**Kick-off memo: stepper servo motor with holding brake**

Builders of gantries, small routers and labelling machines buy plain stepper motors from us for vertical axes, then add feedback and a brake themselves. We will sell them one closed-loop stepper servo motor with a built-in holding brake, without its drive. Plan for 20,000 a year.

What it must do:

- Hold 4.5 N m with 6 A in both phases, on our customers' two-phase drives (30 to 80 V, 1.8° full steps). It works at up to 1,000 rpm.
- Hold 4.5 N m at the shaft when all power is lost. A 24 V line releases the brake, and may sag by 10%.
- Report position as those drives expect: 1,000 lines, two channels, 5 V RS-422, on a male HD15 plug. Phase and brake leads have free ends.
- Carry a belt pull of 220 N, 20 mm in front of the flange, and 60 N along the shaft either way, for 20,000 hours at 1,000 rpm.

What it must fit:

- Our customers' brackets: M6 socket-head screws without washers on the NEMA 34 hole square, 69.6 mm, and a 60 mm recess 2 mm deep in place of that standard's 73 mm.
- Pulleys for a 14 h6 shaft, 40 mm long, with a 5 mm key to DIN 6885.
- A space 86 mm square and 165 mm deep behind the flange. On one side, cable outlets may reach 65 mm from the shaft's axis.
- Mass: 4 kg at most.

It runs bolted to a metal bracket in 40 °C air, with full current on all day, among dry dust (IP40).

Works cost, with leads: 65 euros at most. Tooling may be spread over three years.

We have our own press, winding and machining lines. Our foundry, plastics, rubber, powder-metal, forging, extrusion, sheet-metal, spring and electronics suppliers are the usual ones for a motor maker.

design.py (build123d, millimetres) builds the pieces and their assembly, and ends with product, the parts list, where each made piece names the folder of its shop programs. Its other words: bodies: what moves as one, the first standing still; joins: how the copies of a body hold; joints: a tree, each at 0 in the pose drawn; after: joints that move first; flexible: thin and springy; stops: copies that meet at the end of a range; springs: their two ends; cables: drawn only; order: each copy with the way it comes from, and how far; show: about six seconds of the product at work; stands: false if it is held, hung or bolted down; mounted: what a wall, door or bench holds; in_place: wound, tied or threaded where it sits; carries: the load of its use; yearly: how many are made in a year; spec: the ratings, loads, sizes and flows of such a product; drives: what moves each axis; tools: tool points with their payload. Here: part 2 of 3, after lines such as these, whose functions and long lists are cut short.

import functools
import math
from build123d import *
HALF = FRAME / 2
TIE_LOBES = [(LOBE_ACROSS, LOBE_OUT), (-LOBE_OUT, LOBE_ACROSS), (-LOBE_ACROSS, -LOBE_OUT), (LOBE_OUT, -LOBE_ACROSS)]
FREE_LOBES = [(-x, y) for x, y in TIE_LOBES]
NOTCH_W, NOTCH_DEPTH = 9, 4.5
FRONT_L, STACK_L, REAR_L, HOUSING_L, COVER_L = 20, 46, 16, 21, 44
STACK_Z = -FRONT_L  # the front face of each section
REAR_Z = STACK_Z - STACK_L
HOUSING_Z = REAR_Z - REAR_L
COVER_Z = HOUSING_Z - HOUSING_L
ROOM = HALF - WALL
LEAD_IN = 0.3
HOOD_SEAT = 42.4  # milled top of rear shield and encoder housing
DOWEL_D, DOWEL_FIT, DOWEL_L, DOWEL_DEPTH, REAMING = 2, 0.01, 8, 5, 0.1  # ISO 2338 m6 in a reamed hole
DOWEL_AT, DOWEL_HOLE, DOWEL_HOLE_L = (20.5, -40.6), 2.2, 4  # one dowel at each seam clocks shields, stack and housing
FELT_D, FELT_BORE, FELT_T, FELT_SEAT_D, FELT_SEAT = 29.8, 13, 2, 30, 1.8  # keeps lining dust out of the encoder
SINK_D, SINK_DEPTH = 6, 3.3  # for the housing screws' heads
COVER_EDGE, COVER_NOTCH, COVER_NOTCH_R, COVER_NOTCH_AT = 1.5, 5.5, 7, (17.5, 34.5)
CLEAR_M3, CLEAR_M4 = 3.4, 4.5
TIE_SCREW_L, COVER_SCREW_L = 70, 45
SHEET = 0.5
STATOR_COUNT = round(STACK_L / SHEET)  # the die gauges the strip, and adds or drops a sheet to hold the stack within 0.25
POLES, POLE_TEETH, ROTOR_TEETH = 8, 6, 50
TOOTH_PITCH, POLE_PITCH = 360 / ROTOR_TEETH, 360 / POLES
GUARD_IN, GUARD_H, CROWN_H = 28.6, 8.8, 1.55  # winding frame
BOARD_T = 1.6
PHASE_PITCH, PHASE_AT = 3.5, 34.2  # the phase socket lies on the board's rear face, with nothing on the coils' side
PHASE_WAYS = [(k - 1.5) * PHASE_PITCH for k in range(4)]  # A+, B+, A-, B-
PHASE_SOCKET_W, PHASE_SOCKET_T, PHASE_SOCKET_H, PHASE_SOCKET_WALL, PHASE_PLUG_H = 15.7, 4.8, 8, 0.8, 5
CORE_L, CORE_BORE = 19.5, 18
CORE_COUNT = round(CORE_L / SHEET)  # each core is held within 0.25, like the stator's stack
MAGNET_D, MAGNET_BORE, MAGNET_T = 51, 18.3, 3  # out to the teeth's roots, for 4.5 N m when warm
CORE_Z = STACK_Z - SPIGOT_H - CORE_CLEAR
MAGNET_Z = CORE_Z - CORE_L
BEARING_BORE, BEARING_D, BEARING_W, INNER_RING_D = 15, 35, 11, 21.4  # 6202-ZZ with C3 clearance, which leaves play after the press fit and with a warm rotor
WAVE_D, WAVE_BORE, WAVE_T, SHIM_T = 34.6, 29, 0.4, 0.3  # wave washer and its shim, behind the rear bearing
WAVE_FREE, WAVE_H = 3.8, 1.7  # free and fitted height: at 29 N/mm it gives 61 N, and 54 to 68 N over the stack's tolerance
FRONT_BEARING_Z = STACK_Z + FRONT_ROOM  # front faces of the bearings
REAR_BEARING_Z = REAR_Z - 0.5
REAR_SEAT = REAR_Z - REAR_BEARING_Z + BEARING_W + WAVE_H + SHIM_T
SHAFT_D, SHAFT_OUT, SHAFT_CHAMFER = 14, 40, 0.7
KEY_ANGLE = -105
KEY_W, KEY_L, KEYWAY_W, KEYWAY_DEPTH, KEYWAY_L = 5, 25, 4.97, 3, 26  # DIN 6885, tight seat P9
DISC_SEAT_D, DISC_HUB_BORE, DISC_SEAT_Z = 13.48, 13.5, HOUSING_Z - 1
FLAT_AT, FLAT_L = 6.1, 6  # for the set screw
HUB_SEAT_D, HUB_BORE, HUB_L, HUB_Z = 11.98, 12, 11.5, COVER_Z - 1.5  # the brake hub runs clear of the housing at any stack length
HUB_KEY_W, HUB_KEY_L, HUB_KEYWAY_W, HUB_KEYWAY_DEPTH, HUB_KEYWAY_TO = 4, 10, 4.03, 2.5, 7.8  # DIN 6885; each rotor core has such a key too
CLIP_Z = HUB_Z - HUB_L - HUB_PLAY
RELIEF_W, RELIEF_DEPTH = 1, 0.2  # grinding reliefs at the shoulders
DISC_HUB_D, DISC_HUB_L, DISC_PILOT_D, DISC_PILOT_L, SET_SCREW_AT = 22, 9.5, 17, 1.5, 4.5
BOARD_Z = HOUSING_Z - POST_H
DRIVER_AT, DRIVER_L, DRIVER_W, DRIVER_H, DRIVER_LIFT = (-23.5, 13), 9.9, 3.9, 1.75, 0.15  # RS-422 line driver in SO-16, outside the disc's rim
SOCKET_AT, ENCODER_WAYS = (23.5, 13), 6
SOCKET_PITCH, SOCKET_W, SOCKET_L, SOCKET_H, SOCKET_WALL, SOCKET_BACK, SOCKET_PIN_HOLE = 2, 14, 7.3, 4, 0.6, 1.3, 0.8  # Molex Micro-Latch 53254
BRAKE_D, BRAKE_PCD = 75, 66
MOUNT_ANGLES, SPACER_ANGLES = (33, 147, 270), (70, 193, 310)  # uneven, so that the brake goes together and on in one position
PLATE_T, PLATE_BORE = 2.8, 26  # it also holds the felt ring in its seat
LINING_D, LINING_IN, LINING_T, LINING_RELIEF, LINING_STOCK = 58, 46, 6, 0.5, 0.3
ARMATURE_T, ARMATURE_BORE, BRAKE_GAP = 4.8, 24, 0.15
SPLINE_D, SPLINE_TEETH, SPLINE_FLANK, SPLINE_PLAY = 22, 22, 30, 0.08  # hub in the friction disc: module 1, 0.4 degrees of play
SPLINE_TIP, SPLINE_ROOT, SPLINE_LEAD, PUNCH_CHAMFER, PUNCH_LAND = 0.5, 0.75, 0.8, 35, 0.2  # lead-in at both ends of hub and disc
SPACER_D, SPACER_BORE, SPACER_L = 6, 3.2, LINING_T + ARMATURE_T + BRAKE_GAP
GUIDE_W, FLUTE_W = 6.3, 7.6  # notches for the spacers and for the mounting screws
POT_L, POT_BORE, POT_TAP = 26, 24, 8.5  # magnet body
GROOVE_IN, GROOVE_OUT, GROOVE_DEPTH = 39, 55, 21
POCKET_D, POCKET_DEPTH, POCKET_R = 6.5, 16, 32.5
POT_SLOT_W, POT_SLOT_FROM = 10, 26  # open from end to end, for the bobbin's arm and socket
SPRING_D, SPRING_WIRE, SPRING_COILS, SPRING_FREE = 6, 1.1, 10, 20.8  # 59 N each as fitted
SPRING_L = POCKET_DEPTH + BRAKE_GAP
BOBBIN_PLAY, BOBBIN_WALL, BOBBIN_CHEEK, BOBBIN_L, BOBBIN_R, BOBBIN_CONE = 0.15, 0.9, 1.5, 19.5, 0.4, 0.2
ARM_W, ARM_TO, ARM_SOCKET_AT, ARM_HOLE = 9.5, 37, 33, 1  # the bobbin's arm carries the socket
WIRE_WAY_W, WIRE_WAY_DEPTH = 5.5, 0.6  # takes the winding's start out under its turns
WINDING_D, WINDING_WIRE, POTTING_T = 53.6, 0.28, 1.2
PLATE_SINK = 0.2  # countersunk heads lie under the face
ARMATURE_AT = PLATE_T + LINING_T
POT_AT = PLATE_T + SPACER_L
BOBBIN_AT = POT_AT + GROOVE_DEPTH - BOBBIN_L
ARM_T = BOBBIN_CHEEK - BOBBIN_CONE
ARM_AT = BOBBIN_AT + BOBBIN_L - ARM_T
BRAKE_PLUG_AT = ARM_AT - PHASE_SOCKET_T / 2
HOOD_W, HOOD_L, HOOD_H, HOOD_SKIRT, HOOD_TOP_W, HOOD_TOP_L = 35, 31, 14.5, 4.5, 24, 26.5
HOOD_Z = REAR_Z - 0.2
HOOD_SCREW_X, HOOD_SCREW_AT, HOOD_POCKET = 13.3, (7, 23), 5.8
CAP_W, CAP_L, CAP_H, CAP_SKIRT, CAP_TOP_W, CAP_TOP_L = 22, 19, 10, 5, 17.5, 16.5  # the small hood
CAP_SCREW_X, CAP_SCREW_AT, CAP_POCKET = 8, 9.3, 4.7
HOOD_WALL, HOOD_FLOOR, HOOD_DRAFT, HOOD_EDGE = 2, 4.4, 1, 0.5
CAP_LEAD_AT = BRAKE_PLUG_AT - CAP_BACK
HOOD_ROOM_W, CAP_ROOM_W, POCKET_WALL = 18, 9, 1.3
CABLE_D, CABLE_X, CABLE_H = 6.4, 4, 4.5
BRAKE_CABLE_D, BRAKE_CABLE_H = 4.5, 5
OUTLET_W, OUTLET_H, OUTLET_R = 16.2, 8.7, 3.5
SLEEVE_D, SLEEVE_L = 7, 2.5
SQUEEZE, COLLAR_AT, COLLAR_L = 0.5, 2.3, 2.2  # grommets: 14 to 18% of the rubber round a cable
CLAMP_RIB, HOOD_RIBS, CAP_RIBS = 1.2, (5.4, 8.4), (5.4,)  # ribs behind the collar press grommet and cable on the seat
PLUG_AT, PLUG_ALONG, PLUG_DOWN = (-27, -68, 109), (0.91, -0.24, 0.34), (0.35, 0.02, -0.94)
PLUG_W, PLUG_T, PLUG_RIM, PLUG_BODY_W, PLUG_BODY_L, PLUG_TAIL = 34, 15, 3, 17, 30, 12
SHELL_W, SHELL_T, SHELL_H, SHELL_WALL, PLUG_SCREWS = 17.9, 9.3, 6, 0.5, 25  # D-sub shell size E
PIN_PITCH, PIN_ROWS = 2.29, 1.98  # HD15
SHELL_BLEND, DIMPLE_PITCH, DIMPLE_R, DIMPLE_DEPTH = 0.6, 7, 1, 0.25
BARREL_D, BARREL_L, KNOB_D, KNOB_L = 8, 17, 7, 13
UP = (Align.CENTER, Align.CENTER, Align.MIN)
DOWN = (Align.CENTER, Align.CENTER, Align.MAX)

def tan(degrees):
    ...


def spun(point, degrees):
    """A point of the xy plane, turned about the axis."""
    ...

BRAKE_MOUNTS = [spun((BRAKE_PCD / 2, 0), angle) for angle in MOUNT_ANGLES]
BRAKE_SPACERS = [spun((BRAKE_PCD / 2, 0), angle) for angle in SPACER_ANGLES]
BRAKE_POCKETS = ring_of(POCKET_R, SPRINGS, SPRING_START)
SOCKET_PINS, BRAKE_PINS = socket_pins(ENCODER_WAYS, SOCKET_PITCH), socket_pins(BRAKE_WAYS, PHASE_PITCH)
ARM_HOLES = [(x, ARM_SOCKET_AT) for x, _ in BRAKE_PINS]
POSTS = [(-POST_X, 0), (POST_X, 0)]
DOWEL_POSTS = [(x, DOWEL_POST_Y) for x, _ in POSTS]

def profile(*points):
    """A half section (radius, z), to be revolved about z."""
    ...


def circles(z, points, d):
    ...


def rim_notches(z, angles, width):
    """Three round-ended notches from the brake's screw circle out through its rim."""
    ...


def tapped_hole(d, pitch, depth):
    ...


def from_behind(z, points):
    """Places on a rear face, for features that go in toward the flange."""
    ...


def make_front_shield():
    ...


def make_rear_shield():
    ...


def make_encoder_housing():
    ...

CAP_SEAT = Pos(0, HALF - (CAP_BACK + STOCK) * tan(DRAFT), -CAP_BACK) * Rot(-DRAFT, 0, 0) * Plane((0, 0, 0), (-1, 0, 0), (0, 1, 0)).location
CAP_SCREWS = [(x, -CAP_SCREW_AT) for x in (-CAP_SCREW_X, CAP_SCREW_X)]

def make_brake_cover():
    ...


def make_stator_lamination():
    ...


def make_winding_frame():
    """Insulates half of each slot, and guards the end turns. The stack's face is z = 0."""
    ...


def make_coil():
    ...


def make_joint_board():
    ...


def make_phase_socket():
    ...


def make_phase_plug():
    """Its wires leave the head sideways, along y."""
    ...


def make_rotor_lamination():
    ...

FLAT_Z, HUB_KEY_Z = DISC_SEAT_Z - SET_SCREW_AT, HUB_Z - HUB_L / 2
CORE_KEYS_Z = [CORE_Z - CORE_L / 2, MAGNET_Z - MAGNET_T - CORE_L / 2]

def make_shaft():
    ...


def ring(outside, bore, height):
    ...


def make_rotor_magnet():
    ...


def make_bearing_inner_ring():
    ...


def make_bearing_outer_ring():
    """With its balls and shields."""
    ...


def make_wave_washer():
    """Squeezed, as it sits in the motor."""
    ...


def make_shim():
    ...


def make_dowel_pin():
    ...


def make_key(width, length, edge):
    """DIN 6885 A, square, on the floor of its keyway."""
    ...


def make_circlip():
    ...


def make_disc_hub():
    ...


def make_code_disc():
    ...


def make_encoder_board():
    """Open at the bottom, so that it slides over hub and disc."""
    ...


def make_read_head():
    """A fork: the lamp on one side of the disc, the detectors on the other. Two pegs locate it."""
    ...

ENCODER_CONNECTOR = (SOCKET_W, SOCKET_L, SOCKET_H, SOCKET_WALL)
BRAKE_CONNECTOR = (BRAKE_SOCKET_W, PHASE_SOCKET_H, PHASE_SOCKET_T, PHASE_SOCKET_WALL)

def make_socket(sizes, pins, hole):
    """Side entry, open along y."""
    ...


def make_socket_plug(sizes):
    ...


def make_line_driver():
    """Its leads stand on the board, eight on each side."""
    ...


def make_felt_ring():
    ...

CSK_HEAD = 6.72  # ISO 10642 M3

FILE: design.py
def make_counter_plate():
    with BuildPart() as plate:
        add(ring(BRAKE_D, PLATE_BORE, PLATE_T))
        extrude(circles(0, BRAKE_MOUNTS, CLEAR_M4), PLATE_T, mode=Mode.SUBTRACT)
        with Locations(*from_behind(0, BRAKE_SPACERS)):
            CounterSinkHole(CLEAR_M3 / 2, CSK_HEAD / 2 + PLATE_SINK, counter_sink_angle=90)
    return plate.part


def spline_corners(over, under, play=0):
    """Teeth with straight flanks, reaching over and under the pitch circle. One stands on x."""
    half = lambda h: (math.pi * SPLINE_D / SPLINE_TEETH / 2 - play) / 2 - h * tan(SPLINE_FLANK)
    tooth = [(SPLINE_D / 2 + h, side * half(h)) for h, side in ((-under, -1), (over, -1), (over, 1), (-under, 1))]
    return [spun(corner, k * 360 / SPLINE_TEETH) for k in range(SPLINE_TEETH) for corner in tooth]


HUB_SPLINE, DISC_SPLINE = spline_corners(SPLINE_TIP, SPLINE_ROOT, SPLINE_PLAY), spline_corners(SPLINE_ROOT, SPLINE_TIP)
DISC_MOUTH = LINING_RELIEF + SPLINE_LEAD + 0.1  # where the lead-in meets the moulded bore


@functools.cache
def friction_disc_moulding():
    bottom, top, bore = -LINING_STOCK, LINING_T + LINING_STOCK, SPLINE_D / 2 - SPLINE_TIP - 0.1
    with BuildPart() as disc:
        extrude(circles(top, [(0, 0)], LINING_D), bottom - top, taper=1)
        for z, way in ((bottom, 1), (top, -1)):
            extrude(circles(z, [(0, 0)], LINING_IN + 2 * LINING_STOCK), way * (LINING_RELIEF + LINING_STOCK), taper=45, mode=Mode.SUBTRACT)
        revolve(profile((0, 0), (bore + DISC_MOUTH, 0), (bore + 0.06, DISC_MOUTH - 0.06), (bore, LINING_T - DISC_MOUTH), (bore + DISC_MOUTH, LINING_T), (0, LINING_T)),
                Axis.Z, mode=Mode.SUBTRACT)
    return disc.part


def make_friction_disc():
    """Faced on both sides, because its thickness sets the brake's gap; the spline is broached."""
    with BuildPart() as disc:
        add(friction_disc_moulding())
        split(bisect_by=Plane.XY, keep=Keep.TOP)
        split(bisect_by=Plane.XY.offset(LINING_T), keep=Keep.BOTTOM)
        with BuildSketch():
            Polygon(*DISC_SPLINE, align=None)
        extrude(amount=LINING_T, mode=Mode.SUBTRACT)
    return disc.part


def brake_hub_outline():
    with BuildSketch() as spline:
        Polygon(*HUB_SPLINE, align=None)
    return spline.sketch


def brake_hub_ends():
    """What the punches leave between them: each chamfer ends in a land."""
    bore, tip = HUB_BORE / 2 + PUNCH_LAND, SPLINE_D / 2 + SPLINE_TIP - PUNCH_LAND
    lead = SPLINE_LEAD * tan(PUNCH_CHAMFER)
    end = [(0, LEAD_IN), (bore, LEAD_IN), (bore + LEAD_IN, 0), (tip - SPLINE_LEAD, 0), (tip, lead), (SPLINE_D, lead)]
    with BuildPart() as ends:
        revolve(profile(*end, *((r, HUB_L - z) for r, z in end[::-1])), Axis.Z)
    return ends.part


def make_brake_hub():
    with BuildPart() as hub:
        extrude(brake_hub_outline(), HUB_L)
        add(brake_hub_ends(), mode=Mode.INTERSECT)
        with BuildSketch():
            Circle(HUB_BORE / 2)
            Rectangle(HUB_KEYWAY_TO, HUB_KEYWAY_W, align=(Align.MIN, Align.CENTER))
        extrude(amount=HUB_L, mode=Mode.SUBTRACT)
    return hub.part


def make_armature():
    with BuildPart() as armature:
        add(ring(BRAKE_D, ARMATURE_BORE, ARMATURE_T))
        extrude(rim_notches(0, SPACER_ANGLES, GUIDE_W), ARMATURE_T, mode=Mode.SUBTRACT)
        extrude(rim_notches(0, MOUNT_ANGLES, FLUTE_W), ARMATURE_T, mode=Mode.SUBTRACT)
    return armature.part


def brake_magnet_outline():
    with BuildSketch() as rim:
        Circle(BRAKE_D / 2)
        add(rim_notches(0, MOUNT_ANGLES, FLUTE_W), mode=Mode.SUBTRACT)
        with Locations((0, POT_SLOT_FROM)):
            RectangleRounded(POT_SLOT_W, BRAKE_D / 2, 1, align=(Align.CENTER, Align.MIN), mode=Mode.SUBTRACT)
    return rim.sketch


def make_brake_magnet():
    """Pressed from iron powder with its groove and slot; the pole faces are z = 0."""
    with BuildPart() as pot:
        extrude(brake_magnet_outline(), POT_L)
        extrude(circles(0, [(0, 0)], POT_BORE), POT_L, mode=Mode.SUBTRACT)
        add(ring(GROOVE_OUT, GROOVE_IN, GROOVE_DEPTH), mode=Mode.SUBTRACT)
        extrude(circles(0, BRAKE_POCKETS, POCKET_D), POCKET_DEPTH, mode=Mode.SUBTRACT)
        with Locations(*from_behind(0, BRAKE_SPACERS)):
            add(tapped_hole(3, 0.5, POT_TAP), mode=Mode.SUBTRACT)
    return pot.part


def make_spacer():
    return ring(SPACER_D, SPACER_BORE, SPACER_L)


def make_brake_spring():
    return ring(SPRING_D, SPRING_D - 2 * SPRING_WIRE, SPRING_L)


BOBBIN_IN, BOBBIN_OUT = GROOVE_IN / 2 + BOBBIN_PLAY, GROOVE_OUT / 2 - BOBBIN_PLAY
BOBBIN_TUBE = BOBBIN_IN + BOBBIN_WALL + 0.1


def make_bobbin():
    """The arm lies flat in the rear cheek, clear of the winder. Both wire ends run along it to the socket's pins."""
    cheek, rim = BOBBIN_L - BOBBIN_CHEEK, BOBBIN_L - ARM_T
    with BuildPart() as bobbin:
        revolve(profile((BOBBIN_IN, 0), (BOBBIN_OUT, 0), (BOBBIN_OUT, BOBBIN_WALL - BOBBIN_CONE), (BOBBIN_TUBE, BOBBIN_WALL), (BOBBIN_TUBE, cheek),
                        (BOBBIN_OUT, rim), (BOBBIN_OUT, BOBBIN_L), (BOBBIN_IN + BOBBIN_CONE, BOBBIN_L)), Axis.Z)
        fillet(bobbin.edges().filter_by(GeomType.CIRCLE).filter_by(lambda e: abs(e.radius - BOBBIN_TUBE) < 0.01), BOBBIN_R)
        with BuildSketch(Plane.XY.offset(rim)):
            with Locations((0, ARM_TO)):
                RectangleRounded(ARM_W, ARM_TO - BOBBIN_TUBE, 1, align=(Align.CENTER, Align.MAX))
        extrude(amount=ARM_T)
        with BuildSketch(Plane.XY.offset(cheek + WIRE_WAY_DEPTH)):
            with Locations((0, ARM_TO)):
                Trapezoid(WIRE_WAY_W, ARM_TO - BOBBIN_IN, 89, rotation=180, align=(Align.CENTER, Align.MIN))
            Circle(BOBBIN_TUBE, mode=Mode.SUBTRACT)
        extrude(amount=-WIRE_WAY_DEPTH - BOBBIN_R, mode=Mode.SUBTRACT)
        extrude(circles(rim, ARM_HOLES, ARM_HOLE), ARM_T, mode=Mode.SUBTRACT)
    return bobbin.part


def make_brake_winding():
    with BuildPart() as winding:
        add(ring(WINDING_D, 2 * BOBBIN_TUBE, BOBBIN_L - BOBBIN_WALL - BOBBIN_CHEEK))
        fillet(winding.edges().filter_by(GeomType.CIRCLE), BOBBIN_R)
    return winding.part


def make_potting():
    return ring(GROOVE_OUT - 0.04, GROOVE_IN + 0.04, POTTING_T)


# ---------------------------------------------------------------- hoods: front face at y = 0, seat at z = 0
def hood_shape(width, length, height, skirt, top_width, top_length, front=0):
    """An upright skirt, then sides and back that slope in to a flat top."""
    lean = tan(HOOD_DRAFT)
    with BuildPart() as shape:
        with BuildSketch(Plane.XZ):
            Polygon((width / 2, 0), (width / 2 - skirt * lean, skirt), (top_width / 2, height), (-top_width / 2, height), (skirt * lean - width / 2, skirt), (-width / 2, 0), align=None)
        extrude(amount=HOOD_L + 1)
        with BuildSketch(Plane.YZ):
            Polygon((-front, 0), (-front - height * lean, height), (-top_length, height), (skirt * lean - length, skirt), (-length, 0), align=None)
        extrude(amount=width, both=True, mode=Mode.INTERSECT)
    return shape.part


@functools.cache
def hood_body(*sizes):
    with BuildPart() as body:
        add(hood_shape(*sizes))
        fillet(body.edges().filter_by(lambda e: e.center().Z > 0.1), HOOD_EDGE)
    return body.part


LARGE_HOOD = (HOOD_W, HOOD_L, HOOD_H, HOOD_SKIRT, HOOD_TOP_W, HOOD_TOP_L)
SMALL_HOOD = (CAP_W, CAP_L, CAP_H, CAP_SKIRT, CAP_TOP_W, CAP_TOP_L)
HOOD_SCREWS = [(x, -y) for y in HOOD_SCREW_AT for x in (-HOOD_SCREW_X, HOOD_SCREW_X)]


def arch(y, width, height, radius):
    """An outlet's section at y: open at the seat, round at the top, with draft."""
    lean = height * tan(HOOD_DRAFT)
    with BuildSketch(Plane.XZ.offset(-y)) as shape:
        Polygon((width / 2 + lean, 0), (width / 2, height), (-width / 2, height), (-width / 2 - lean, 0), align=None)
        fillet(shape.vertices().group_by(Axis.Y)[-1], radius)
    return shape.sketch


def hood(sizes, room_width, pillars, pillar_length, screws, pocket, hole, outlet, ribs):
    width, length, height, skirt, top_width, top_length = sizes
    with BuildPart() as room:
        add(hood_shape(width - 2 * HOOD_WALL, length - HOOD_WALL, height - HOOD_WALL, skirt - 0.5, top_width - 2.4, top_length - 1.3, HOOD_WALL))
        fillet(room.edges().filter_by(lambda e: e.center().Z > 0.1), HOOD_EDGE)
        with BuildSketch():  # pillars for the screws
            with Locations(*((side * (room_width + width) / 2, -at) for side in (-1, 1) for at in pillars)):
                Rectangle(width, pillar_length)
        extrude(amount=height, taper=-HOOD_DRAFT, mode=Mode.SUBTRACT)
        with BuildSketch():
            with Locations(*((0, -at) for at in ribs)):
                Rectangle(width, CLAMP_RIB)
        extrude(amount=height, taper=-HOOD_DRAFT, mode=Mode.SUBTRACT)
    with BuildPart() as shell:
        add(hood_body(*sizes))
        add(room.part, mode=Mode.SUBTRACT)
        extrude(arch(0, *outlet), ribs[-1] + CLAMP_RIB, mode=Mode.SUBTRACT)
        with BuildSketch(Plane.XY.offset(height)):
            with Locations(*((x + math.copysign(pocket / 2, x), y) for x, y in screws)):
                SlotCenterToCenter(pocket, pocket)
        extrude(amount=HOOD_FLOOR - height, taper=HOOD_DRAFT, mode=Mode.SUBTRACT)
        extrude(circles(HOOD_FLOOR, screws, hole), -HOOD_FLOOR, taper=HOOD_DRAFT, mode=Mode.SUBTRACT)
    return shell.part


def make_large_hood():
    front, back = HOOD_SCREW_AT
    reach = HOOD_POCKET / 2 + POCKET_WALL
    return hood(LARGE_HOOD, HOOD_ROOM_W, (front - reach, back + reach), 4 * reach, HOOD_SCREWS, HOOD_POCKET, 2.9, (OUTLET_W, OUTLET_H, OUTLET_R), HOOD_RIBS)


SMALL_OUTLET = (SLEEVE_D - 0.2, BRAKE_CABLE_H + SLEEVE_D / 2 - SQUEEZE - 0.5, 2.5)


def make_small_hood():
    return hood(SMALL_HOOD, CAP_ROOM_W, (CAP_SCREW_AT,), CAP_POCKET + 2 * POCKET_WALL, CAP_SCREWS, CAP_POCKET, 2.4, SMALL_OUTLET, CAP_RIBS)


def make_twin_grommet():
    """Squeezed on the cables by the large hood's outlet and ribs; its collar lies between them, and takes a pull or a push."""
    length = HOOD_RIBS[-1] + CLAMP_RIB / 2
    with BuildPart() as grommet:
        extrude(arch(0, OUTLET_W, OUTLET_H + SQUEEZE, OUTLET_R), length)
        extrude(arch(-COLLAR_AT, OUTLET_W + 0.8, OUTLET_H + 2.8, 1.5), COLLAR_L)
        with BuildSketch(Plane.XZ):
            with Locations((-CABLE_X, CABLE_H), (CABLE_X, CABLE_H)):
                Circle(CABLE_D / 2)
        extrude(amount=length, mode=Mode.SUBTRACT)
    return grommet.part


def make_sleeve_grommet():
    width, height, radius = SMALL_OUTLET
    length = CAP_RIBS[-1] + CLAMP_RIB / 2
    with BuildPart() as grommet:
        extrude(arch(0, width, height + SQUEEZE, radius), length)
        extrude(arch(-COLLAR_AT, width + 5, height + SQUEEZE, radius), COLLAR_L)
        with BuildSketch(Plane.XZ):
            with Locations((0, BRAKE_CABLE_H - 0.3)):
                Circle(SLEEVE_D / 2 - 0.2)
        extrude(amount=-SLEEVE_L)
        fillet(grommet.edges().group_by(Axis.Y)[-1], 0.5)
        with BuildSketch(Plane.XZ):
            with Locations((0, BRAKE_CABLE_H - 0.3)):
                Circle(BRAKE_CABLE_D / 2)
        extrude(amount=length, both=True, mode=Mode.SUBTRACT)
    return grommet.part


# ---------------------------------------------------------------- moulded D-sub plug: it mates along z
PLUG_SCREW_PLACES = [(-PLUG_SCREWS / 2, 0), (PLUG_SCREWS / 2, 0)]
PLUG_PINS = [((k - 2 + shift) * PIN_PITCH, row * PIN_ROWS) for row, shift in ((-1, 0.25), (0, -0.25), (1, 0.25)) for k in range(5)]
SHELL_PLATE, INSERT_H, PIN_D, PLUG_SHANK, KNOB_GRIP = 0.6, 2.5, 0.76, 2.2, 8


def dee(z, inset=0):
    with BuildSketch(Plane.XY.offset(z)) as shape:
        Trapezoid(SHELL_W + 0.8 - 2 * inset, SHELL_T - 2 * inset, 80)
        fillet(shape.vertices(), 2.6 - inset)
    return shape.sketch


def make_plug_body():
    with BuildPart() as body:
        with BuildSketch():
            RectangleRounded(PLUG_W, PLUG_T, 2)
        extrude(amount=-PLUG_RIM)
        with BuildSketch():
            RectangleRounded(PLUG_BODY_W, PLUG_T - 1, 2)
        extrude(amount=-PLUG_BODY_L)
        fillet(body.edges().group_by(Axis.Z)[0], 1.5)
        extrude(circles(0, PLUG_SCREW_PLACES, BARREL_D), -BARREL_L)
        with BuildSketch():
            Rectangle(PLUG_SCREWS, BARREL_D - 2)
        extrude(amount=-BARREL_L)
        extrude(circles(-PLUG_BODY_L, [(0, 0)], 11), -PLUG_TAIL, taper=7)
        for k in range(3):  # grooves that let the tail bend
            with Locations((0, 0, -PLUG_BODY_L - 3 * (k + 1))):
                add(ring(12, 8.5 - 0.6 * k, 1), mode=Mode.SUBTRACT)
        with Locations(*((0, side * (PLUG_T - 1) / 2, -PLUG_BODY_L + 4 + 2 * k) for side in (-1, 1) for k in range(6))):  # grip
            Box(PLUG_BODY_W - 6, 1, 0.8, mode=Mode.SUBTRACT)
        with BuildSketch():
            RectangleRounded(PLUG_W - 3, PLUG_T - 2.4, 1)
        extrude(amount=-SHELL_PLATE, mode=Mode.SUBTRACT)
        extrude(circles(0, PLUG_SCREW_PLACES, PLUG_SHANK + 0.2), -BARREL_L, mode=Mode.SUBTRACT)
    return body.part


def make_plug_shell():
    with BuildPart() as shell:
        with BuildSketch():
            RectangleRounded(PLUG_W - 3, PLUG_T - 2.4, 1)
        extrude(amount=-SHELL_PLATE)
        extrude(dee(0), SHELL_H)
        fillet(shell.faces().filter_by(Plane.XY).sort_by(Axis.Z)[1].inner_wires()[0].edges(), SHELL_BLEND)
        with Locations((0, 0, SHELL_H / 2)):
            with GridLocations(DIMPLE_PITCH, SHELL_T + 2 * (DIMPLE_R - DIMPLE_DEPTH), 2, 2):
                Sphere(DIMPLE_R, mode=Mode.SUBTRACT)
        extrude(dee(0, SHELL_WALL), SHELL_H, mode=Mode.SUBTRACT)
        extrude(circles(0, PLUG_SCREW_PLACES, PLUG_SHANK + 0.2), -SHELL_PLATE, mode=Mode.SUBTRACT)
    return shell.part


def make_plug_insert():
    with BuildPart() as insert:
        extrude(dee(0, SHELL_WALL - 0.01), INSERT_H)
        extrude(circles(0, PLUG_PINS, PIN_D - 0.02), INSERT_H, mode=Mode.SUBTRACT)
    return insert.part


def make_plug_pin():
    with BuildPart() as pin:
        Cylinder(PIN_D / 2, SHELL_H - 0.5, align=UP)
        fillet(pin.edges().sort_by(Axis.Z)[-1], 0.3)
    return pin.part


def make_plug_screw():
    end = -BARREL_L - KNOB_GRIP
    with BuildPart() as screw:
        revolve(profile((0, 4.5), (1, 4.5), (1.42, 4), (1.42, 0.2), (PLUG_SHANK / 2, 0.2), (PLUG_SHANK / 2, end), (0, end)), Axis.Z)  # 4-40 UNC, captive
    return screw.part


def make_plug_knob():
    with BuildPart() as knob:
        Cylinder(KNOB_D / 2, KNOB_L, align=DOWN)
        fillet(knob.edges().sort_by(Axis.Z)[0], 1.2)
        with PolarLocations(KNOB_D / 2, 14):
            Cylinder(0.4, KNOB_L, align=DOWN, mode=Mode.SUBTRACT)
        Cylinder(PLUG_SHANK / 2 - 0.01, KNOB_GRIP, align=DOWN, mode=Mode.SUBTRACT)
    return knob.part


# ---------------------------------------------------------------- screws
def shank(d, length):
    return [(d / 2, 0), (d / 2, 0.12 * d - length), (0.38 * d, -length), (0, -length)]


def hex_socket(z, across):
    with BuildSketch(Plane.XY.offset(z)) as socket:
        RegularPolygon(across / 2, 6, major_radius=False)
    return socket.sketch


def make_pan_screw(d, length):
    """ISO 7045."""
    head, high = {2: (4, 1.6), 2.5: (5, 2.1), 3: (5.6, 2.4)}[d]
    with BuildPart() as screw:
        revolve(profile((0, high), (head / 2, high), (head / 2, 0), *shank(d, length)), Axis.Z)
        fillet(screw.edges().group_by(Axis.Z)[-1], 0.55 * high)
        with BuildSketch(Plane.XZ):
            Polygon((-0.28 * head, high), (-0.08 * head, 0.35 * high), (0.08 * head, 0.35 * high), (0.28 * head, high), align=None)
        with BuildSketch(Plane.YZ):
            Polygon((-0.28 * head, high), (-0.08 * head, 0.35 * high), (0.08 * head, 0.35 * high), (0.28 * head, high), align=None)
        extrude(amount=0.06 * head, both=True, mode=Mode.SUBTRACT)
    return screw.part


def make_cap_screw(d, length):
    """ISO 4762."""
    head, key = {3: (5.5, 2.5), 4: (7, 3)}[d]
    with BuildPart() as screw:
        revolve(profile((0, d), (head / 2 - 0.3, d), (head / 2, d - 0.3), (head / 2, 0), *shank(d, length)), Axis.Z)
        extrude(hex_socket(d, key), -0.55 * d, mode=Mode.SUBTRACT)
    return screw.part


def make_countersunk_screw(d, length):
    """ISO 10642."""
    with BuildPart() as screw:
        revolve(profile((0, 0), (CSK_HEAD / 2, 0), (d / 2, (d - CSK_HEAD) / 2), *shank(d, length)[1:]), Axis.Z)
        extrude(hex_socket(0, 2), -1.3, mode=Mode.SUBTRACT)
    return screw.part


def make_set_screw(d, length):
    """ISO 4026."""
    with BuildPart() as screw:
        revolve(profile((0, 0), *shank(d, length)), Axis.Z)
        extrude(hex_socket(0, 1.5), -1.5, mode=Mode.SUBTRACT)
    return screw.part


# ---------------------------------------------------------------- places in the product
MOTOR = Plane((0, 0, HALF), (0, 1, 0), (1, 0, 0)).location
ROTOR = MOTOR * Rot(0, 0, KEY_ANGLE)
OVER = Rot(180, 0, 0)
BRAKE = MOTOR * Pos(0, 0, COVER_Z) * Rot(0, 180, 0)
ENCODER = MOTOR * Pos(0, 0, BOARD_Z) * Rot(0, 180, 0)
HOOD = MOTOR * Plane((0, HOOD_SEAT, HOOD_Z), (-1, 0, 0), (0, 1, 0)).location
CAP = MOTOR * Pos(0, 0, COVER_Z) * CAP_SEAT
PLUG = Plane(PLUG_AT, Vector(PLUG_ALONG).cross(Vector(PLUG_DOWN)).cross(Vector(PLUG_ALONG)), PLUG_ALONG).location
JOINT_Z = REAR_Z - GUARD_H - BOARD_T
PHASE_SOCKET = MOTOR * Pos(0, PHASE_AT, JOINT_Z) * Rot(0, 180, 0)
BRAKE_SOCKET = BRAKE * Pos(0, ARM_SOCKET_AT, ARM_AT) * Rot(0, 180, 0)
DOWEL_PLACES = [*from_behind(STACK_Z + DOWEL_DEPTH, [DOWEL_AT]), Pos(*DOWEL_AT, REAR_Z - DOWEL_DEPTH),
                *from_behind(HOUSING_Z + DOWEL_DEPTH, [DOWEL_AT]), *from_behind(BOARD_Z + DOWEL_DEPTH, DOWEL_POSTS)]
BEARING_PLACES = [Pos(0, 0, z - BEARING_W) for z in (FRONT_BEARING_Z, REAR_BEARING_Z)]

if __name__ == "__main__":
    stator_lamination, rotor_lamination, coil, winding_frame = make_stator_lamination(), make_rotor_lamination(), make_coil(), make_winding_frame()
    inner_ring, outer_ring, spacer, spring = make_bearing_inner_ring(), make_bearing_outer_ring(), make_spacer(), make_brake_spring()
    tie_screw, cover_screw, housing_screw = make_pan_screw(3, TIE_SCREW_L), make_pan_screw(3, COVER_SCREW_L), make_cap_screw(3, 25)
    hood_screw, small_hood_screw, board_screw = make_pan_screw(2.5, 8), make_pan_screw(2, 8), make_pan_screw(2.5, 6)
    brake_screw, plate_screw = make_cap_screw(4, 10), make_countersunk_screw(3, 20)
    plug_pin, plug_screw, plug_knob = make_plug_pin(), make_plug_screw(), make_plug_knob()
    dowel_pin, small_key = make_dowel_pin(), make_key(HUB_KEY_W, HUB_KEY_L, 0.2)
    radial = Rot(0, 90, 0)
    assembly = Compound(children=[
        MOTOR * make_front_shield(),  # Front shield-1
        MOTOR * Pos(0, 0, REAR_Z) * make_rear_shield(),  # Rear shield-1
        MOTOR * Pos(0, 0, HOUSING_Z) * make_encoder_housing(),  # Encoder housing-1
        MOTOR * Pos(0, 0, COVER_Z) * make_brake_cover(),  # Brake cover-1
        *[MOTOR * Pos(0, 0, REAR_Z + k * SHEET) * stator_lamination for k in range(STATOR_COUNT)],  # Stator lamination
        MOTOR * Pos(0, 0, STACK_Z) * winding_frame,  # Winding frame-1
        MOTOR * Pos(0, 0, REAR_Z) * OVER * winding_frame,  # Winding frame-2
        *[MOTOR * Pos(0, 0, STACK_Z - STACK_L / 2) * Rot(0, 0, k * POLE_PITCH) * coil for k in range(POLES)],  # Coil
        MOTOR * Pos(0, 0, JOINT_Z) * make_joint_board(),  # Joint board-1
        PHASE_SOCKET * make_phase_socket(),  # Phase socket-1
        PHASE_SOCKET * make_phase_plug(),  # Phase plug-1
        *[MOTOR * place * dowel_pin for place in DOWEL_PLACES],  # Dowel pin
        *[MOTOR * Pos(x, y, -NOTCH_DEPTH) * tie_screw for x, y in TIE_LOBES],  # Tie screw
        ROTOR * make_shaft(),  # Shaft-1
        *[ROTOR * Pos(0, 0, CORE_Z - (k + 1) * SHEET) * rotor_lamination for k in range(CORE_COUNT)],  # Rotor lamination
        ROTOR * Pos(0, 0, MAGNET_Z - MAGNET_T) * make_rotor_magnet(),  # Rotor magnet-1

        *[ROTOR * Pos(0, 0, MAGNET_Z - MAGNET_T - k * SHEET) * OVER * rotor_lamination for k in range(CORE_COUNT)],  # Rotor lamination
        *[ROTOR * Pos(CORE_BORE / 2 - HUB_KEYWAY_DEPTH, 0, z) * radial * small_key for z in CORE_KEYS_Z],  # Core key
        *[ROTOR * place * inner_ring for place in BEARING_PLACES],  # Bearing inner ring
        *[MOTOR * place * outer_ring for place in BEARING_PLACES],  # Bearing outer ring
        MOTOR * Pos(0, 0, REAR_Z - REAR_SEAT + SHIM_T) * make_wave_washer(),  # Wave washer-1
        MOTOR * Pos(0, 0, REAR_Z - REAR_SEAT) * make_shim(),  # Shim-1
        ROTOR * Pos(SHAFT_D / 2 - KEYWAY_DEPTH, 0, SHAFT_OUT - KEYWAY_L + KEY_L / 2) * radial * make_key(KEY_W, KEY_L, 0.3),  # Output key-1
        ROTOR * Pos(0, 0, DISC_SEAT_Z) * OVER * make_disc_hub(),  # Disc hub-1
        ROTOR * Pos(0, 0, DISC_SEAT_Z - DISC_HUB_L) * OVER * make_code_disc(),  # Code disc-1
        ROTOR * Pos(FLAT_AT + 4, 0, FLAT_Z) * radial * make_set_screw(3, 4),  # Set screw-1
        ENCODER * make_encoder_board(),  # Encoder board-1
        ENCODER * Pos(0, 0, BOARD_T) * make_read_head(),  # Read head-1
        ENCODER * Pos(*DRIVER_AT, BOARD_T) * make_line_driver(),  # Line driver-1
        ENCODER * Pos(*SOCKET_AT, BOARD_T) * make_socket(ENCODER_CONNECTOR, SOCKET_PINS, SOCKET_PIN_HOLE),  # Encoder socket-1
        ENCODER * Pos(*SOCKET_AT, BOARD_T) * make_socket_plug(ENCODER_CONNECTOR),  # Encoder plug-1
        *[ENCODER * Pos(x, y, BOARD_T) * board_screw for x, y in POSTS],  # Board screw
        *[MOTOR * place * housing_screw for place in from_behind(COVER_Z + SINK_DEPTH, FREE_LOBES)],  # Housing screw
        MOTOR * Pos(0, 0, COVER_Z + FELT_SEAT) * OVER * make_felt_ring(),  # Felt ring-1
        ROTOR * Pos(HUB_BORE / 2 - HUB_KEYWAY_DEPTH, 0, HUB_KEY_Z) * radial * small_key,  # Hub key-1
        ROTOR * Pos(0, 0, HUB_Z) * OVER * make_brake_hub(),  # Brake hub-1
        ROTOR * Pos(0, 0, CLIP_Z) * OVER * make_circlip(),  # Circlip-1
        BRAKE * make_counter_plate(),  # Counter plate-1
        ROTOR * Pos(0, 0, COVER_Z - PLATE_T) * OVER * make_friction_disc(),  # Friction disc-1
        BRAKE * Pos(0, 0, ARMATURE_AT) * make_armature(),  # Armature-1
        BRAKE * Pos(0, 0, POT_AT) * make_brake_magnet(),  # Brake magnet-1
        BRAKE * Pos(0, 0, BOBBIN_AT) * make_bobbin(),  # Bobbin-1
        BRAKE * Pos(0, 0, BOBBIN_AT + BOBBIN_WALL) * make_brake_winding(),  # Brake winding-1
        BRAKE * Pos(0, 0, BOBBIN_AT - POTTING_T) * make_potting(),  # Potting-1
        BRAKE_SOCKET * make_socket(BRAKE_CONNECTOR, BRAKE_PINS, ARM_HOLE),  # Brake socket-1
        BRAKE_SOCKET * make_socket_plug(BRAKE_CONNECTOR),  # Brake plug-1
        *[BRAKE * Pos(x, y, POT_AT - BRAKE_GAP) * spring for x, y in BRAKE_POCKETS],  # Brake spring
        *[BRAKE * Pos(x, y, PLATE_T) * spacer for x, y in BRAKE_SPACERS],  # Spacer
        *[BRAKE * place * plate_screw for place in from_behind(PLATE_SINK, BRAKE_SPACERS)],  # Plate screw
        *[BRAKE * Pos(x, y, PLATE_T) * brake_screw for x, y in BRAKE_MOUNTS],  # Brake screw
        *[MOTOR * place * cover_screw for place in from_behind(COVER_Z - COVER_L + COVER_NOTCH, TIE_LOBES)],  # Cover screw
        HOOD * make_large_hood(),  # Large hood-1
        HOOD * make_twin_grommet(),  # Twin grommet-1
        *[HOOD * Pos(x, y, HOOD_FLOOR) * hood_screw for x, y in HOOD_SCREWS],  # Hood screw
        CAP * make_small_hood(),  # Small hood-1
        CAP * make_sleeve_grommet(),  # Sleeve grommet-1
        *[CAP * Pos(x, y, HOOD_FLOOR) * small_hood_screw for x, y in CAP_SCREWS],  # Small hood screw
        PLUG * make_plug_body(),  # Plug body-1
        PLUG * make_plug_shell(),  # Plug shell-1
        PLUG * make_plug_insert(),  # Plug insert-1
        *[PLUG * Pos(x, y) * plug_pin for x, y in PLUG_PINS],  # Plug pin
        *[PLUG * Pos(x, y) * plug_screw for x, y in PLUG_SCREW_PLACES],  # Plug screw
        *[PLUG * Pos(x, y, -BARREL_L) * plug_knob for x, y in PLUG_SCREW_PLACES],  # Plug knob
    ])


def world(place, point):
    return [round(v, 2) for v in (place * Pos(*point)).position]


def cable(d, finish, points):
    """A cable through these points of the product, heading from each point's neighbour to the next."""
    ways = [(Vector(points[min(k + 1, len(points) - 1)]) - Vector(points[max(k - 1, 0)])).normalized() for k in range(len(points))]
    return {"d": d, "finish": finish, "through": [["frame", list(p), [round(v, 3) for v in way]] for p, way in zip(points, ways)]}


def inside(*points):
    return [world(MOTOR, p) for p in points]


def bared(d, finish, points):
    """A core, and its tinned end from the last point but one."""
    return [cable(d, finish, points[:-1]), cable(d - 0.6, "tin", points[-2:])]


def copies(piece, count):
    return [f"{piece}-{k + 1}" for k in range(count)]


def put(what, way, travel):
    return {"put": what if isinstance(what, list) else [what], "from": list(way), "travel": travel}


def chain(names, how):
    return [[b, a, how] for a, b in zip(names, names[1:])]


def long_screw(length, grams):
    return {"bought": f"long cross-recessed pan head screw DIN 7985, M3 by {length} mm, class 8.8", "material": "bolt steel 23MnB4", "finish": "zinc steel", "grams": grams,
            "threads": [{"male": True, "d": 3, "pitch": 0.5, "from": [0, 0, 25 - length], "to": [0, 0, -length]}]}


FORE, AFT, ABOVE = (1, 0, 0), (-1, 0, 0), (0, 0, 1)
KEY_SIDE = (0, *(round(v, 4) for v in spun((1, 0), KEY_ANGLE)))
CAP_SIDE = tuple(round(v, 5) for v in Plane(CAP).z_dir)
STATOR_STACK, ROTOR_STACK = copies("Stator lamination", STATOR_COUNT), copies("Rotor lamination", 2 * CORE_COUNT)
FRONT_CORE, REAR_CORE = ROTOR_STACK[:CORE_COUNT], ROTOR_STACK[CORE_COUNT:]
COILS = copies("Coil", POLES)
PLUG_PARTS = ["Plug body-1", "Plug shell-1", "Plug insert-1", *copies("Plug pin", len(PLUG_PINS)), *copies("Plug screw", 2), *copies("Plug knob", 2)]
LOCKED = {"Rear shield-1": copies("Tie screw", 4) + copies("Housing screw", 4) + copies("Board screw", 2), "Disc hub-1": ["Set screw-1"],
          "Encoder housing-1": copies("Brake screw", 3) + copies("Cover screw", 4), "Brake magnet-1": copies("Plate screw", 3)}
SMALL_KEY = {"bought": "parallel key DIN6885 A 4 x 4 x 10, steel C45", "material": "steel C45", "finish": "bright steel", "grams": 1.15}
DOWELS = copies("Dowel pin", len(DOWEL_PLACES))
DSUB, BLACK = "moulded D-sub HD15 male plug with thumb screws, on its six-core lead", "#141414 paint"
BEARING = {"bought": "ball bearing 6202-ZZ C3, 15 x 35 x 11", "material": "bearing steel 100Cr6", "finish": "bright steel"}

OUTLET_Y, JACKET_Z, BRAKE_JACKET = HOOD_SEAT + CABLE_H, HOOD_Z - HOOD_RIBS[-1] - 2.5, -CAP_RIBS[-1] - CLAMP_RIB / 2
PHASE_LEAD = inside((CABLE_X, OUTLET_Y, JACKET_Z), (CABLE_X, OUTLET_Y, HOOD_Z - 2), (CABLE_X, OUTLET_Y, HOOD_Z + 1)) + [
    (-59, 6, 91), (-52, 10, 94), (-38, 13, 98), (-25, 9, 100), (-18, 0, 101), (-16, -13, 100), (-17, -26, 97), (-19, -39, 90), (-23, -51, 81), (-27, -60, 72),
    (-30, -67, 61), (-33, -71, 49), (-39, -72, 34), (-49, -69, 29), (-63, -64, 30), (-77, -62, 38), (-85, -63, 49), (-88, -64, 62), (-83, -65, 75), (-73, -66, 82),
    (-62, -66, 84), (-51, -69, 79), (-41, -73, 70), (-35, -78, 55), (-36, -80, 40), (-43, -80, 28), (-55, -79, 24), (-70, -78, 29), (-80, -76, 46), (-81, -77, 69),
    (-76, -79, 88), (-68, -78, 101), (-60, -77, 109), (-54, -76, 115)]
ENCODER_LEAD = inside((-CABLE_X, OUTLET_Y, JACKET_Z), (-CABLE_X, OUTLET_Y, HOOD_Z - 2), (-CABLE_X, OUTLET_Y, HOOD_Z + 4)) + [
    (-53, -6, 90), (-42, -11, 92), (-35, -21, 92), (-34, -34, 88), (-35, -43, 81), (-38, -50, 71), (-43, -55, 58), (-48, -58, 41), (-55, -59, 29), (-62, -61, 22),
    (-72, -62, 19), (-83, -62, 22), (-92, -61, 30), (-96, -60, 42), (-97, -58, 56), (-93, -57, 69), (-84, -56, 83)] + [
    world(PLUG, (0, 0, -PLUG_BODY_L - PLUG_TAIL - out)) for out in (6, 0)]
BRAKE_LEAD = [world(CAP, (0, y, BRAKE_CABLE_H - 0.3)) for y in (BRAKE_JACKET, 0, SLEEVE_L + 1)] + [
    (-114, -4, 94), (-110, -13, 97), (-110, -21, 96), (-113, -27, 94), (-121, -35, 88), (-130, -43, 80), (-134, -52, 71), (-132, -60, 64), (-123, -65, 59), (-111, -66, 60),
    (-103, -62, 67), (-100, -55, 77), (-103, -48, 85), (-109, -43, 89), (-118, -39, 92), (-127, -38, 90), (-133, -42, 86), (-137, -48, 80), (-138, -56, 74), (-134, -64, 68),
    (-126, -69, 63), (-116, -71, 60), (-105, -70, 62), (-97, -66, 67), (-94, -60, 76), (-93, -53, 84), (-96, -45, 94), (-102, -40, 100), (-108, -37, 103), (-116, -36, 102),
    (-123, -39, 98), (-128, -44, 91), (-130, -51, 81), (-126, -59, 72), (-118, -64, 68), (-108, -67, 68), (-100, -66, 73), (-96, -62, 81), (-95, -56, 89), (-95, -48, 99),
    (-95, -43, 107), (-96, -42, 114), (-97, -47, 118), (-98, -56, 117), (-101, -68, 108), (-107, -75, 95), (-117, -77, 78)]
PHASE_CORES = {  # A+, B+, A-, B-, from the jacket's end
    "black PVC": [(-44, -80, 118), (-35, -81, 119), (-28, -82, 118), (-23, -81, 117), (-19, -81, 117)],
    "#f0cf1c PVC": [(-46, -78, 119), (-39, -80, 117), (-30, -82, 115), (-25, -84, 113), (-22, -84, 112)],
    "#e0401e PVC": [(-46, -81, 117), (-37, -83, 117), (-32, -84, 115), (-31, -87, 111), (-29, -88, 109)],
    "#1670c0 PVC": [(-46, -77, 116), (-37, -79, 115), (-29, -81, 113), (-20, -84, 110), (-15, -85, 109)]}
BRAKE_CORES = {  # +24 V, return
    "#d8281e PVC": [(-116, -79, 70), (-114, -74, 59), (-114, -62, 55), (-108, -59, 66), (-99, -65, 84), (-86, -65, 90), (-80, -60, 95), (-77, -58, 98)],
    "black PVC": [(-118, -78, 70), (-116, -73, 57), (-116, -61, 54), (-109, -57, 64), (-98, -65, 81), (-85, -66, 87), (-79, -63, 91), (-76, -61, 93)]}
ENCODER_CORES = ["black PVC", "blue PVC", "green PVC", "yellow PVC", "red PVC", "white PVC"]  # A+, A-, B-, B+, +5 V, ground
PHASE_WIRE, BRAKE_WIRE, ENCODER_WIRE = 1.9, 1.4, 1  # AWG 18 and 24 in heat-resistant PVC for 125 C, like their plugs; AWG 26 in PVC for 105 C
SHRINK_SLEEVE = 0.4  # over the end of the phase lead's jacket


def phase_wire(k, finish):
    """From its contact in the keyed plug, up the housing's cable way, into the jacket."""
    x, z, (dx, dy) = PHASE_WAYS[k], JOINT_Z - PHASE_SOCKET_H - PHASE_PLUG_H / 2, ((-1, -1), (-1, 1), (1, 1), (1, -1))[k]
    return cable(PHASE_WIRE, finish, inside((x, PHASE_AT + PHASE_SOCKET_T / 2, z), (x, ROOM, z), ((x + CABLE_X + dx) / 2, OUTLET_Y - 2.5 + dy, z + 1.5 - dy / 2),
                                            (CABLE_X + dx, OUTLET_Y + dy, HOUSING_Z + 2), (CABLE_X + dx, OUTLET_Y + dy, JACKET_Z)))


def brake_wire(x, finish):
    """From its contact in the keyed plug, which stands in the cover's hole, into the jacket."""
    start = world(BRAKE, (x, ARM_SOCKET_AT + SOCKET_BACK + PHASE_SOCKET_H - 1, BRAKE_PLUG_AT))
    return cable(BRAKE_WIRE, finish, [start] + [world(CAP, p) for p in ((x, -CAP_LEAD_AT, 0.5), (0.7 * x, 1.2 - CAP_LEAD_AT, 3.4), (0.43 * x, BRAKE_JACKET, BRAKE_CABLE_H - 0.3))])


def winding_end(x, y):
    """From the winding's first or last turn, along the bobbin's arm, to a pin of the socket."""
    z = ARM_AT - BOBBIN_CONE
    return cable(WINDING_WIRE, "copper", [world(BRAKE, p) for p in ((x, y, z), (x, y + 2, z + WIRE_WAY_DEPTH * 2 / 3), (x, ARM_SOCKET_AT, z + WIRE_WAY_DEPTH * 2 / 3))])


def encoder_wire(k, finish):
    """From its contact in the keyed plug, up the housing's cable way, and through the jacket to the D-sub plug."""
    x, y, z = -SOCKET_AT[0] - SOCKET_PINS[k][0], SOCKET_AT[1] + SOCKET_BACK + SOCKET_L - 1, BOARD_Z - BOARD_T - SOCKET_H / 2
    dx, dz = (1 - k // 2) * ENCODER_WIRE, (k % 2 - 0.5) * ENCODER_WIRE
    lane = JOINT_Z - PHASE_SOCKET_H - PHASE_PLUG_H - 1.6 + dz  # behind the phase plug
    return cable(ENCODER_WIRE, finish, inside((x, y, z), (x + 1, y + 4, z), (dx - 15, 31 - dx, lane), (dx - 7, 36 - dx / 2, lane), (dx - 5.5, 43, lane + 0.5),
                                              (dx - 5, OUTLET_Y + 1 - dz, HOUSING_Z - 3)) + ENCODER_LEAD)


product = {
    "name": "Closed-loop stepper servo motor with holding brake, 86 mm frame",
    "yearly": 20000,
    "pieces": {
        "Front shield": {"folder": "front_shield", "material": "aluminium A380", "finish": "aluminium", "inside": BLACK},
        "Rear shield": {"folder": "rear_shield", "material": "aluminium A380", "finish": BLACK},
        "Encoder housing": {"folder": "encoder_housing", "material": "aluminium A380", "finish": BLACK},
        "Brake cover": {"folder": "brake_cover", "material": "aluminium A380", "finish": BLACK},
        "Stator lamination": {"folder": "stator_lamination", "material": "electrical steel M400-50A", "finish": "#2a2926 paint"},  # only the stack's outside is painted
        "Winding frame": {"folder": "winding_frame", "material": "PA6", "finish": "white plastic"},
        "Joint board": {"folder": "joint_board", "material": "FR4", "finish": "green"},
        "Shaft": {"folder": "shaft", "material": "stainless steel 303", "finish": "bright stainless steel"},
        "Rotor lamination": {"folder": "rotor_lamination", "material": "electrical steel M400-50A", "finish": "grey steel"},
        "Disc hub": {"folder": "disc_hub", "material": "aluminium 6061-T6", "finish": "aluminium"},
        "Encoder board": {"folder": "encoder_board", "material": "FR4", "finish": "green"},
        "Brake hub": {"folder": "brake_hub", "material": "sintered steel", "finish": "blackened steel"},  # sealed in steam and never oiled, because it lies in the lining
        "Counter plate": {"folder": "counter_plate", "material": "steel DC01", "finish": "grey steel"},
        "Friction disc": {"folder": "friction_disc", "material": "bakelite", "finish": "#5a4632 plastic"},  # a fibre-filled phenolic brake lining, static friction 0.35 to 0.45 up to 200 C
        "Armature": {"folder": "armature", "material": "steel DC01", "finish": "grey steel"},
        "Brake magnet": {"folder": "brake_magnet", "material": "sintered steel", "finish": "blackened steel"},  # the electromagnet's body, of soft magnetic iron powder
        "Bobbin": {"folder": "bobbin", "material": "PA6-GF30", "finish": "white plastic"},
        "Brake spring": {"folder": "brake_spring", "material": "spring steel", "finish": "bright steel"},
        "Spacer": {"folder": "spacer", "material": "free-cutting steel 11SMnPb30", "finish": "blackened steel"},
        "Felt ring": {"folder": "felt_ring", "material": "felt", "finish": "grey felt"},  # dry polyester needle felt
        "Large hood": {"folder": "large_hood", "material": "PA6-GF30", "finish": "#262626 plastic"},
        "Small hood": {"folder": "small_hood", "material": "PA6-GF30", "finish": "#262626 plastic"},
        "Twin grommet": {"folder": "twin_grommet", "material": "rubber NBR", "finish": "black rubber"},
        "Sleeve grommet": {"folder": "sleeve_grommet", "material": "rubber NBR", "finish": "black rubber"},
        "Rotor magnet": {"bought": "neodymium ring magnet N42SH (150 C), 51 x 18.3 x 3, magnetised along", "material": "neodymium", "finish": "nickel", "grams": 40},
        "Bearing inner ring": BEARING,
        "Bearing outer ring": BEARING,
        "Wave washer": {"bought": f"wave spring washer for bearing 6202, 34.6 x 29 x 0.4, 60 N at {WAVE_H} high, {WAVE_FREE} free",
                        "material": "spring steel", "finish": "bright steel", "grams": 0.878, "flexible": True},
        "Shim": {"bought": "bearing shim ring 29 x 34.6 x 0.3", "material": "spring steel", "finish": "bright steel", "grams": 0.7},
        "Output key": {"bought": "parallel key DIN6885 A 5 x 5 x 25, steel C45", "material": "steel C45", "finish": "bright steel", "grams": 4.7},
        "Hub key": SMALL_KEY,
        "Core key": SMALL_KEY,
        "Dowel pin": {"bought": "ISO2338 2x8"},
        "Circlip": {"bought": "shaft circlip DIN 471 12 x 1, groove 11.5 x 1.1", "material": "spring steel", "finish": "blackened spring steel", "grams": 0.496},
        "Code disc": {"bought": "electroformed nickel code disc 39 x 17 x 0.05, 1000 lines", "material": "nickel", "finish": "nickel", "grams": 0.43},
        "Read head": {"bought": "optical encoder read head with locating pegs, two channels, 1000 lines, 5 V 0.1 W, for 115 C", "material": "PC", "finish": "black plastic", "grams": 2},
        "Line driver": {"bought": "quad RS-422 line driver, SO-16, 5 V, for 125 C", "material": "epoxy", "finish": "black plastic", "grams": 0.15},
        "Encoder socket": {"bought": "Molex Micro-Latch socket 53254-0670, six ways at 2 mm, keyed, 2 A, for 105 C", "material": "PA6-GF30", "finish": "white plastic", "grams": 0.5},
        "Encoder plug": {"bought": "Molex Micro-Latch plug 51065-0600 with crimped contacts for AWG 26, 2 A, for 105 C", "material": "PA6", "finish": "white plastic", "grams": 0.4},  # PA66
        "Phase socket": {"bought": "upright surface-mount wire-to-board socket, four ways at 3.5 mm, keyed, 8 A, for 125 C", "material": "PA6-GF30", "finish": "white plastic", "grams": 1},
        "Phase plug": {"bought": "wire-to-board plug with side exit for AWG 18, four ways at 3.5 mm, keyed, 8 A, for 125 C", "material": "PA6-GF30", "finish": "white plastic", "grams": 1.2},
        "Brake socket": {"bought": "side-entry through-hole wire-to-board socket, two ways at 3.5 mm, keyed, 8 A, for 125 C", "material": "PA6-GF30", "finish": "white plastic", "grams": 0.5},
        "Brake plug": {"bought": "straight wire-to-board plug with crimped contacts for AWG 24, two ways at 3.5 mm, keyed, 4 A, for 125 C", "material": "PA6-GF30", "finish": "white plastic", "grams": 0.4},
        "Coil": {"bought": "enamelled copper wire 1 mm, class F, 30 turns: phase coil 6 A", "material": "copper", "finish": "copper", "grams": 29},
        "Brake winding": {"bought": "enamelled copper wire 0.28 mm, class F, 1060 turns: brake coil 24 V 13 W", "material": "copper", "finish": "copper", "grams": 87},
        "Potting": {"bought": "epoxy potting resin, class F", "material": "epoxy", "finish": "black plastic", "grams": 2},
        "Tie screw": long_screw(TIE_SCREW_L, 4.4),
        "Cover screw": long_screw(COVER_SCREW_L, 2.9),
        "Housing screw": {"bought": "ISO4762 M3x25"},
        "Board screw": {"bought": "ISO7045 M2.5x6"},
        "Set screw": {"bought": "ISO4026 M3x4"},
        "Plate screw": {"bought": "ISO10642 M3x20"},
        "Brake screw": {"bought": "ISO4762 M4x10"},
        "Hood screw": {"bought": "ISO7045 M2.5x8", "finish": "blackened steel"},
        "Small hood screw": {"bought": "ISO7045 M2x8", "finish": "blackened steel"},
        "Plug body": {"bought": DSUB, "material": "PVC", "finish": "#1c1c1c plastic", "grams": 13},
        "Plug shell": {"bought": DSUB, "material": "steel DC01", "finish": "nickel", "grams": 2.8},
        "Plug insert": {"bought": DSUB, "material": "PBT-GF30", "finish": "#0c4a68 plastic", "grams": 0.5},
        "Plug pin": {"bought": DSUB, "material": "brass C260", "finish": "gold", "grams": 0.02},
        "Plug screw": {"bought": DSUB, "material": "mild steel S235", "finish": "nickel", "grams": 0.95},
        "Plug knob": {"bought": DSUB, "material": "PVC", "finish": "#1c1c1c plastic", "grams": 0.6},
    },
    "bodies": {
        "frame": ["Front shield-1"],
        "rotor": ["Shaft-1", *ROTOR_STACK, *copies("Core key", 2), "Rotor magnet-1", *copies("Bearing inner ring", 2), "Output key-1", "Disc hub-1", "Code disc-1", "Set screw-1",
                  "Hub key-1", "Brake hub-1", "Circlip-1", "Friction disc-1"],
        "armature": ["Armature-1"],
    },
    "joins": [
        *chain(STATOR_STACK, "glue"), *chain(FRONT_CORE, "glue"), *chain(REAR_CORE, "glue"),  # interlocked by their pegs in the die, then bonded by varnish
        ["Winding frame-1", STATOR_STACK[-1], "glue"], ["Winding frame-2", STATOR_STACK[0], "glue"],  # pushed in, then held by the coils and their varnish
        *[[coil, frame, "tie"] for coil in COILS for frame in copies("Winding frame", 2)], *[["Joint board-1", coil, "solder"] for coil in COILS],
        *[[lamination, "Shaft-1", "glue"] for lamination in ROTOR_STACK[round(RELIEF_W / SHEET):]],  # retaining compound for 150 C; the keys take the torque
        ["Rotor magnet-1", FRONT_CORE[-1], "glue"], ["Rotor magnet-1", REAR_CORE[0], "glue"],
        *[[inner, "Shaft-1", "press"] for inner in copies("Bearing inner ring", 2)], ["Bearing outer ring-1", "Front shield-1", "glue"],  # retaining compound
        ["Output key-1", "Shaft-1", "press"], ["Circlip-1", "Shaft-1", "snap"], ["Code disc-1", "Disc hub-1", "glue"],
        ["Read head-1", "Encoder board-1", "solder"], ["Line driver-1", "Encoder board-1", "solder"], ["Encoder socket-1", "Encoder board-1", "solder"],
        ["Phase socket-1", "Joint board-1", "solder"], ["Brake socket-1", "Bobbin-1", "glue"],  # with the potting's epoxy; its pins stand in the arm's holes
        *[[f"{lead} plug-1", f"{lead} socket-1", "press"] for lead in ("Encoder", "Phase", "Brake")],  # contacts and friction locks hold them, and they unplug by hand
        [DOWELS[0], "Front shield-1", "press"], *[[dowel, "Rear shield-1", "press"] for dowel in DOWELS[1:]],
        ["Brake winding-1", "Bobbin-1", "tie"], ["Bobbin-1", "Brake magnet-1", "glue"], ["Potting-1", "Brake magnet-1", "glue"],
        *[[pin, "Plug insert-1", "press"] for pin in copies("Plug pin", len(PLUG_PINS))], ["Plug insert-1", "Plug shell-1", "press"],
        *[[knob, screw, "press"] for knob, screw in zip(copies("Plug knob", 2), copies("Plug screw", 2))],  # the plug is bought whole, its knobs moulded on
        *[[screw, tapped, "glue"] for tapped, screws in LOCKED.items() for screw in screws],  # medium threadlocker, which a hand tool undoes
    ],
    "joints": [
        {"name": "shaft", "type": "hinge", "on": "frame", "moves": "rotor", "at": world(MOTOR, (0, 0, FRONT_BEARING_Z - BEARING_W / 2)), "axis": list(FORE), "after": {"brake": BRAKE_GAP}},
        {"name": "brake", "type": "slide", "on": "frame", "moves": "armature", "at": world(BRAKE, (0, 0, ARMATURE_AT)), "axis": list(AFT), "range": [0, BRAKE_GAP]},
    ],
    "stops": [{"joint": "brake", "at": 0, "between": ["Armature-1", "Friction disc-1"]}, {"joint": "brake", "at": BRAKE_GAP, "between": ["Armature-1", "Brake magnet-1"]}],
    "springs": [{"copy": f"Brake spring-{k + 1}", "from": ["armature", world(BRAKE, (x, y, POT_AT - BRAKE_GAP))], "to": ["frame", world(BRAKE, (x, y, POT_AT + POCKET_DEPTH))]}
                for k, (x, y) in enumerate(BRAKE_POCKETS)],
    # Rated is the holding torque at 6 A in both phases; a stepper has no more at its peak, and gives less as its speed rises
    "drives": [{"joint": "shaft", "by": [STATOR_STACK[-12], FRONT_CORE[8]], "rated": 4.5, "peak": 4.5, "speed": 6000, "brake": True}],
    "tools": [{"on": "Shaft-1", "at": world(MOTOR, (0, 0, 20)), "payload_kg": 22}],
    # Supply, all from the machine's cabinet:
    #   phases   stepper drive on 30 to 80 V DC, 6 A a phase; four-core lead, by an 8 A plug, to the joint board and the eight coils
    #   encoder  5 V, 0.1 A from the drive's feedback socket; HD15 lead (1 A+, 13 A-, 11 B+, 12 B-, 2 +5 V, 3 ground) to the encoder board's line driver
    #   brake    24 V, 0.54 A from the brake relay; two-core lead, by a 4 A plug, to the winding. A stop or drive fault opens the relay, and the springs hold the shaft
    "cables": [
        cable(CABLE_D, "black PVC", PHASE_LEAD), cable(CABLE_D, "black PVC", ENCODER_LEAD), cable(BRAKE_CABLE_D, "black PVC", BRAKE_LEAD),
        cable(CABLE_D + 2 * SHRINK_SLEEVE, "black plastic", PHASE_LEAD[-3:]),
        *[part for finish, points in PHASE_CORES.items() for part in bared(PHASE_WIRE, finish, [PHASE_LEAD[-1], *points])],
        *[part for finish, points in BRAKE_CORES.items() for part in bared(BRAKE_WIRE, finish, [BRAKE_LEAD[-1], *points])],
        *[phase_wire(k, finish) for k, finish in enumerate(PHASE_CORES)],
        *[brake_wire(x, finish) for (x, _), finish in zip(ARM_HOLES, BRAKE_CORES)],
        *[winding_end(x, y) for (x, _), y in zip(ARM_HOLES, (BOBBIN_TUBE + BOBBIN_R, WINDING_D / 2 - BOBBIN_R))],
        *[encoder_wire(k, finish) for k, finish in enumerate(ENCODER_CORES)],
    ],
    "order": [
        # The die stacks the laminations, and they are honed and coated as stacks, not one by one
        {"group": "joint", "steps": [{"put": ["Joint board-1"]}, put("Phase socket-1", AFT, 6)]},
        {"group": "stator", "steps": [
            {"put": STATOR_STACK[:1]}, *[put(lamination, FORE, 2) for lamination in STATOR_STACK[1:]],
            put("Winding frame-1", FORE, 25), put("Winding frame-2", AFT, 25),
            *[{"put": [coil], "in_place": "wound"} for coil in COILS], put("@joint", AFT, 6)]},
        {"group": "front core", "steps": [{"put": FRONT_CORE[:1]}, *[put(lamination, AFT, 2) for lamination in FRONT_CORE[1:]]]},
        {"group": "rear core", "steps": [{"put": REAR_CORE[:1]}, *[put(lamination, AFT, 2) for lamination in REAR_CORE[1:]]]},
        {"group": "bare rotor", "steps": [
            {"put": ["Shaft-1"]}, put("Core key-1", KEY_SIDE, 4), put("@front core", AFT, 100), put("Rotor magnet-1", AFT, 80),
            put("Core key-2", KEY_SIDE, 4), put("@rear core", AFT, 80)]},
        # The bare rotor is cured, and its teeth are ground to size between the shaft's centres, true to the journals within 0.01. Then it takes its bearings.
        {"group": "rotor", "steps": [
            {"put": ["@bare rotor"]}, put(["Bearing inner ring-1", "Bearing outer ring-1"], FORE, 60), put(["Bearing inner ring-2", "Bearing outer ring-2"], AFT, 55)]},
        {"group": "front end", "steps": [{"put": ["Front shield-1"]}, put(DOWELS[0], AFT, 8)]},
        {"group": "code wheel", "steps": [{"put": ["Disc hub-1"]}, put("Code disc-1", AFT, 5)]},
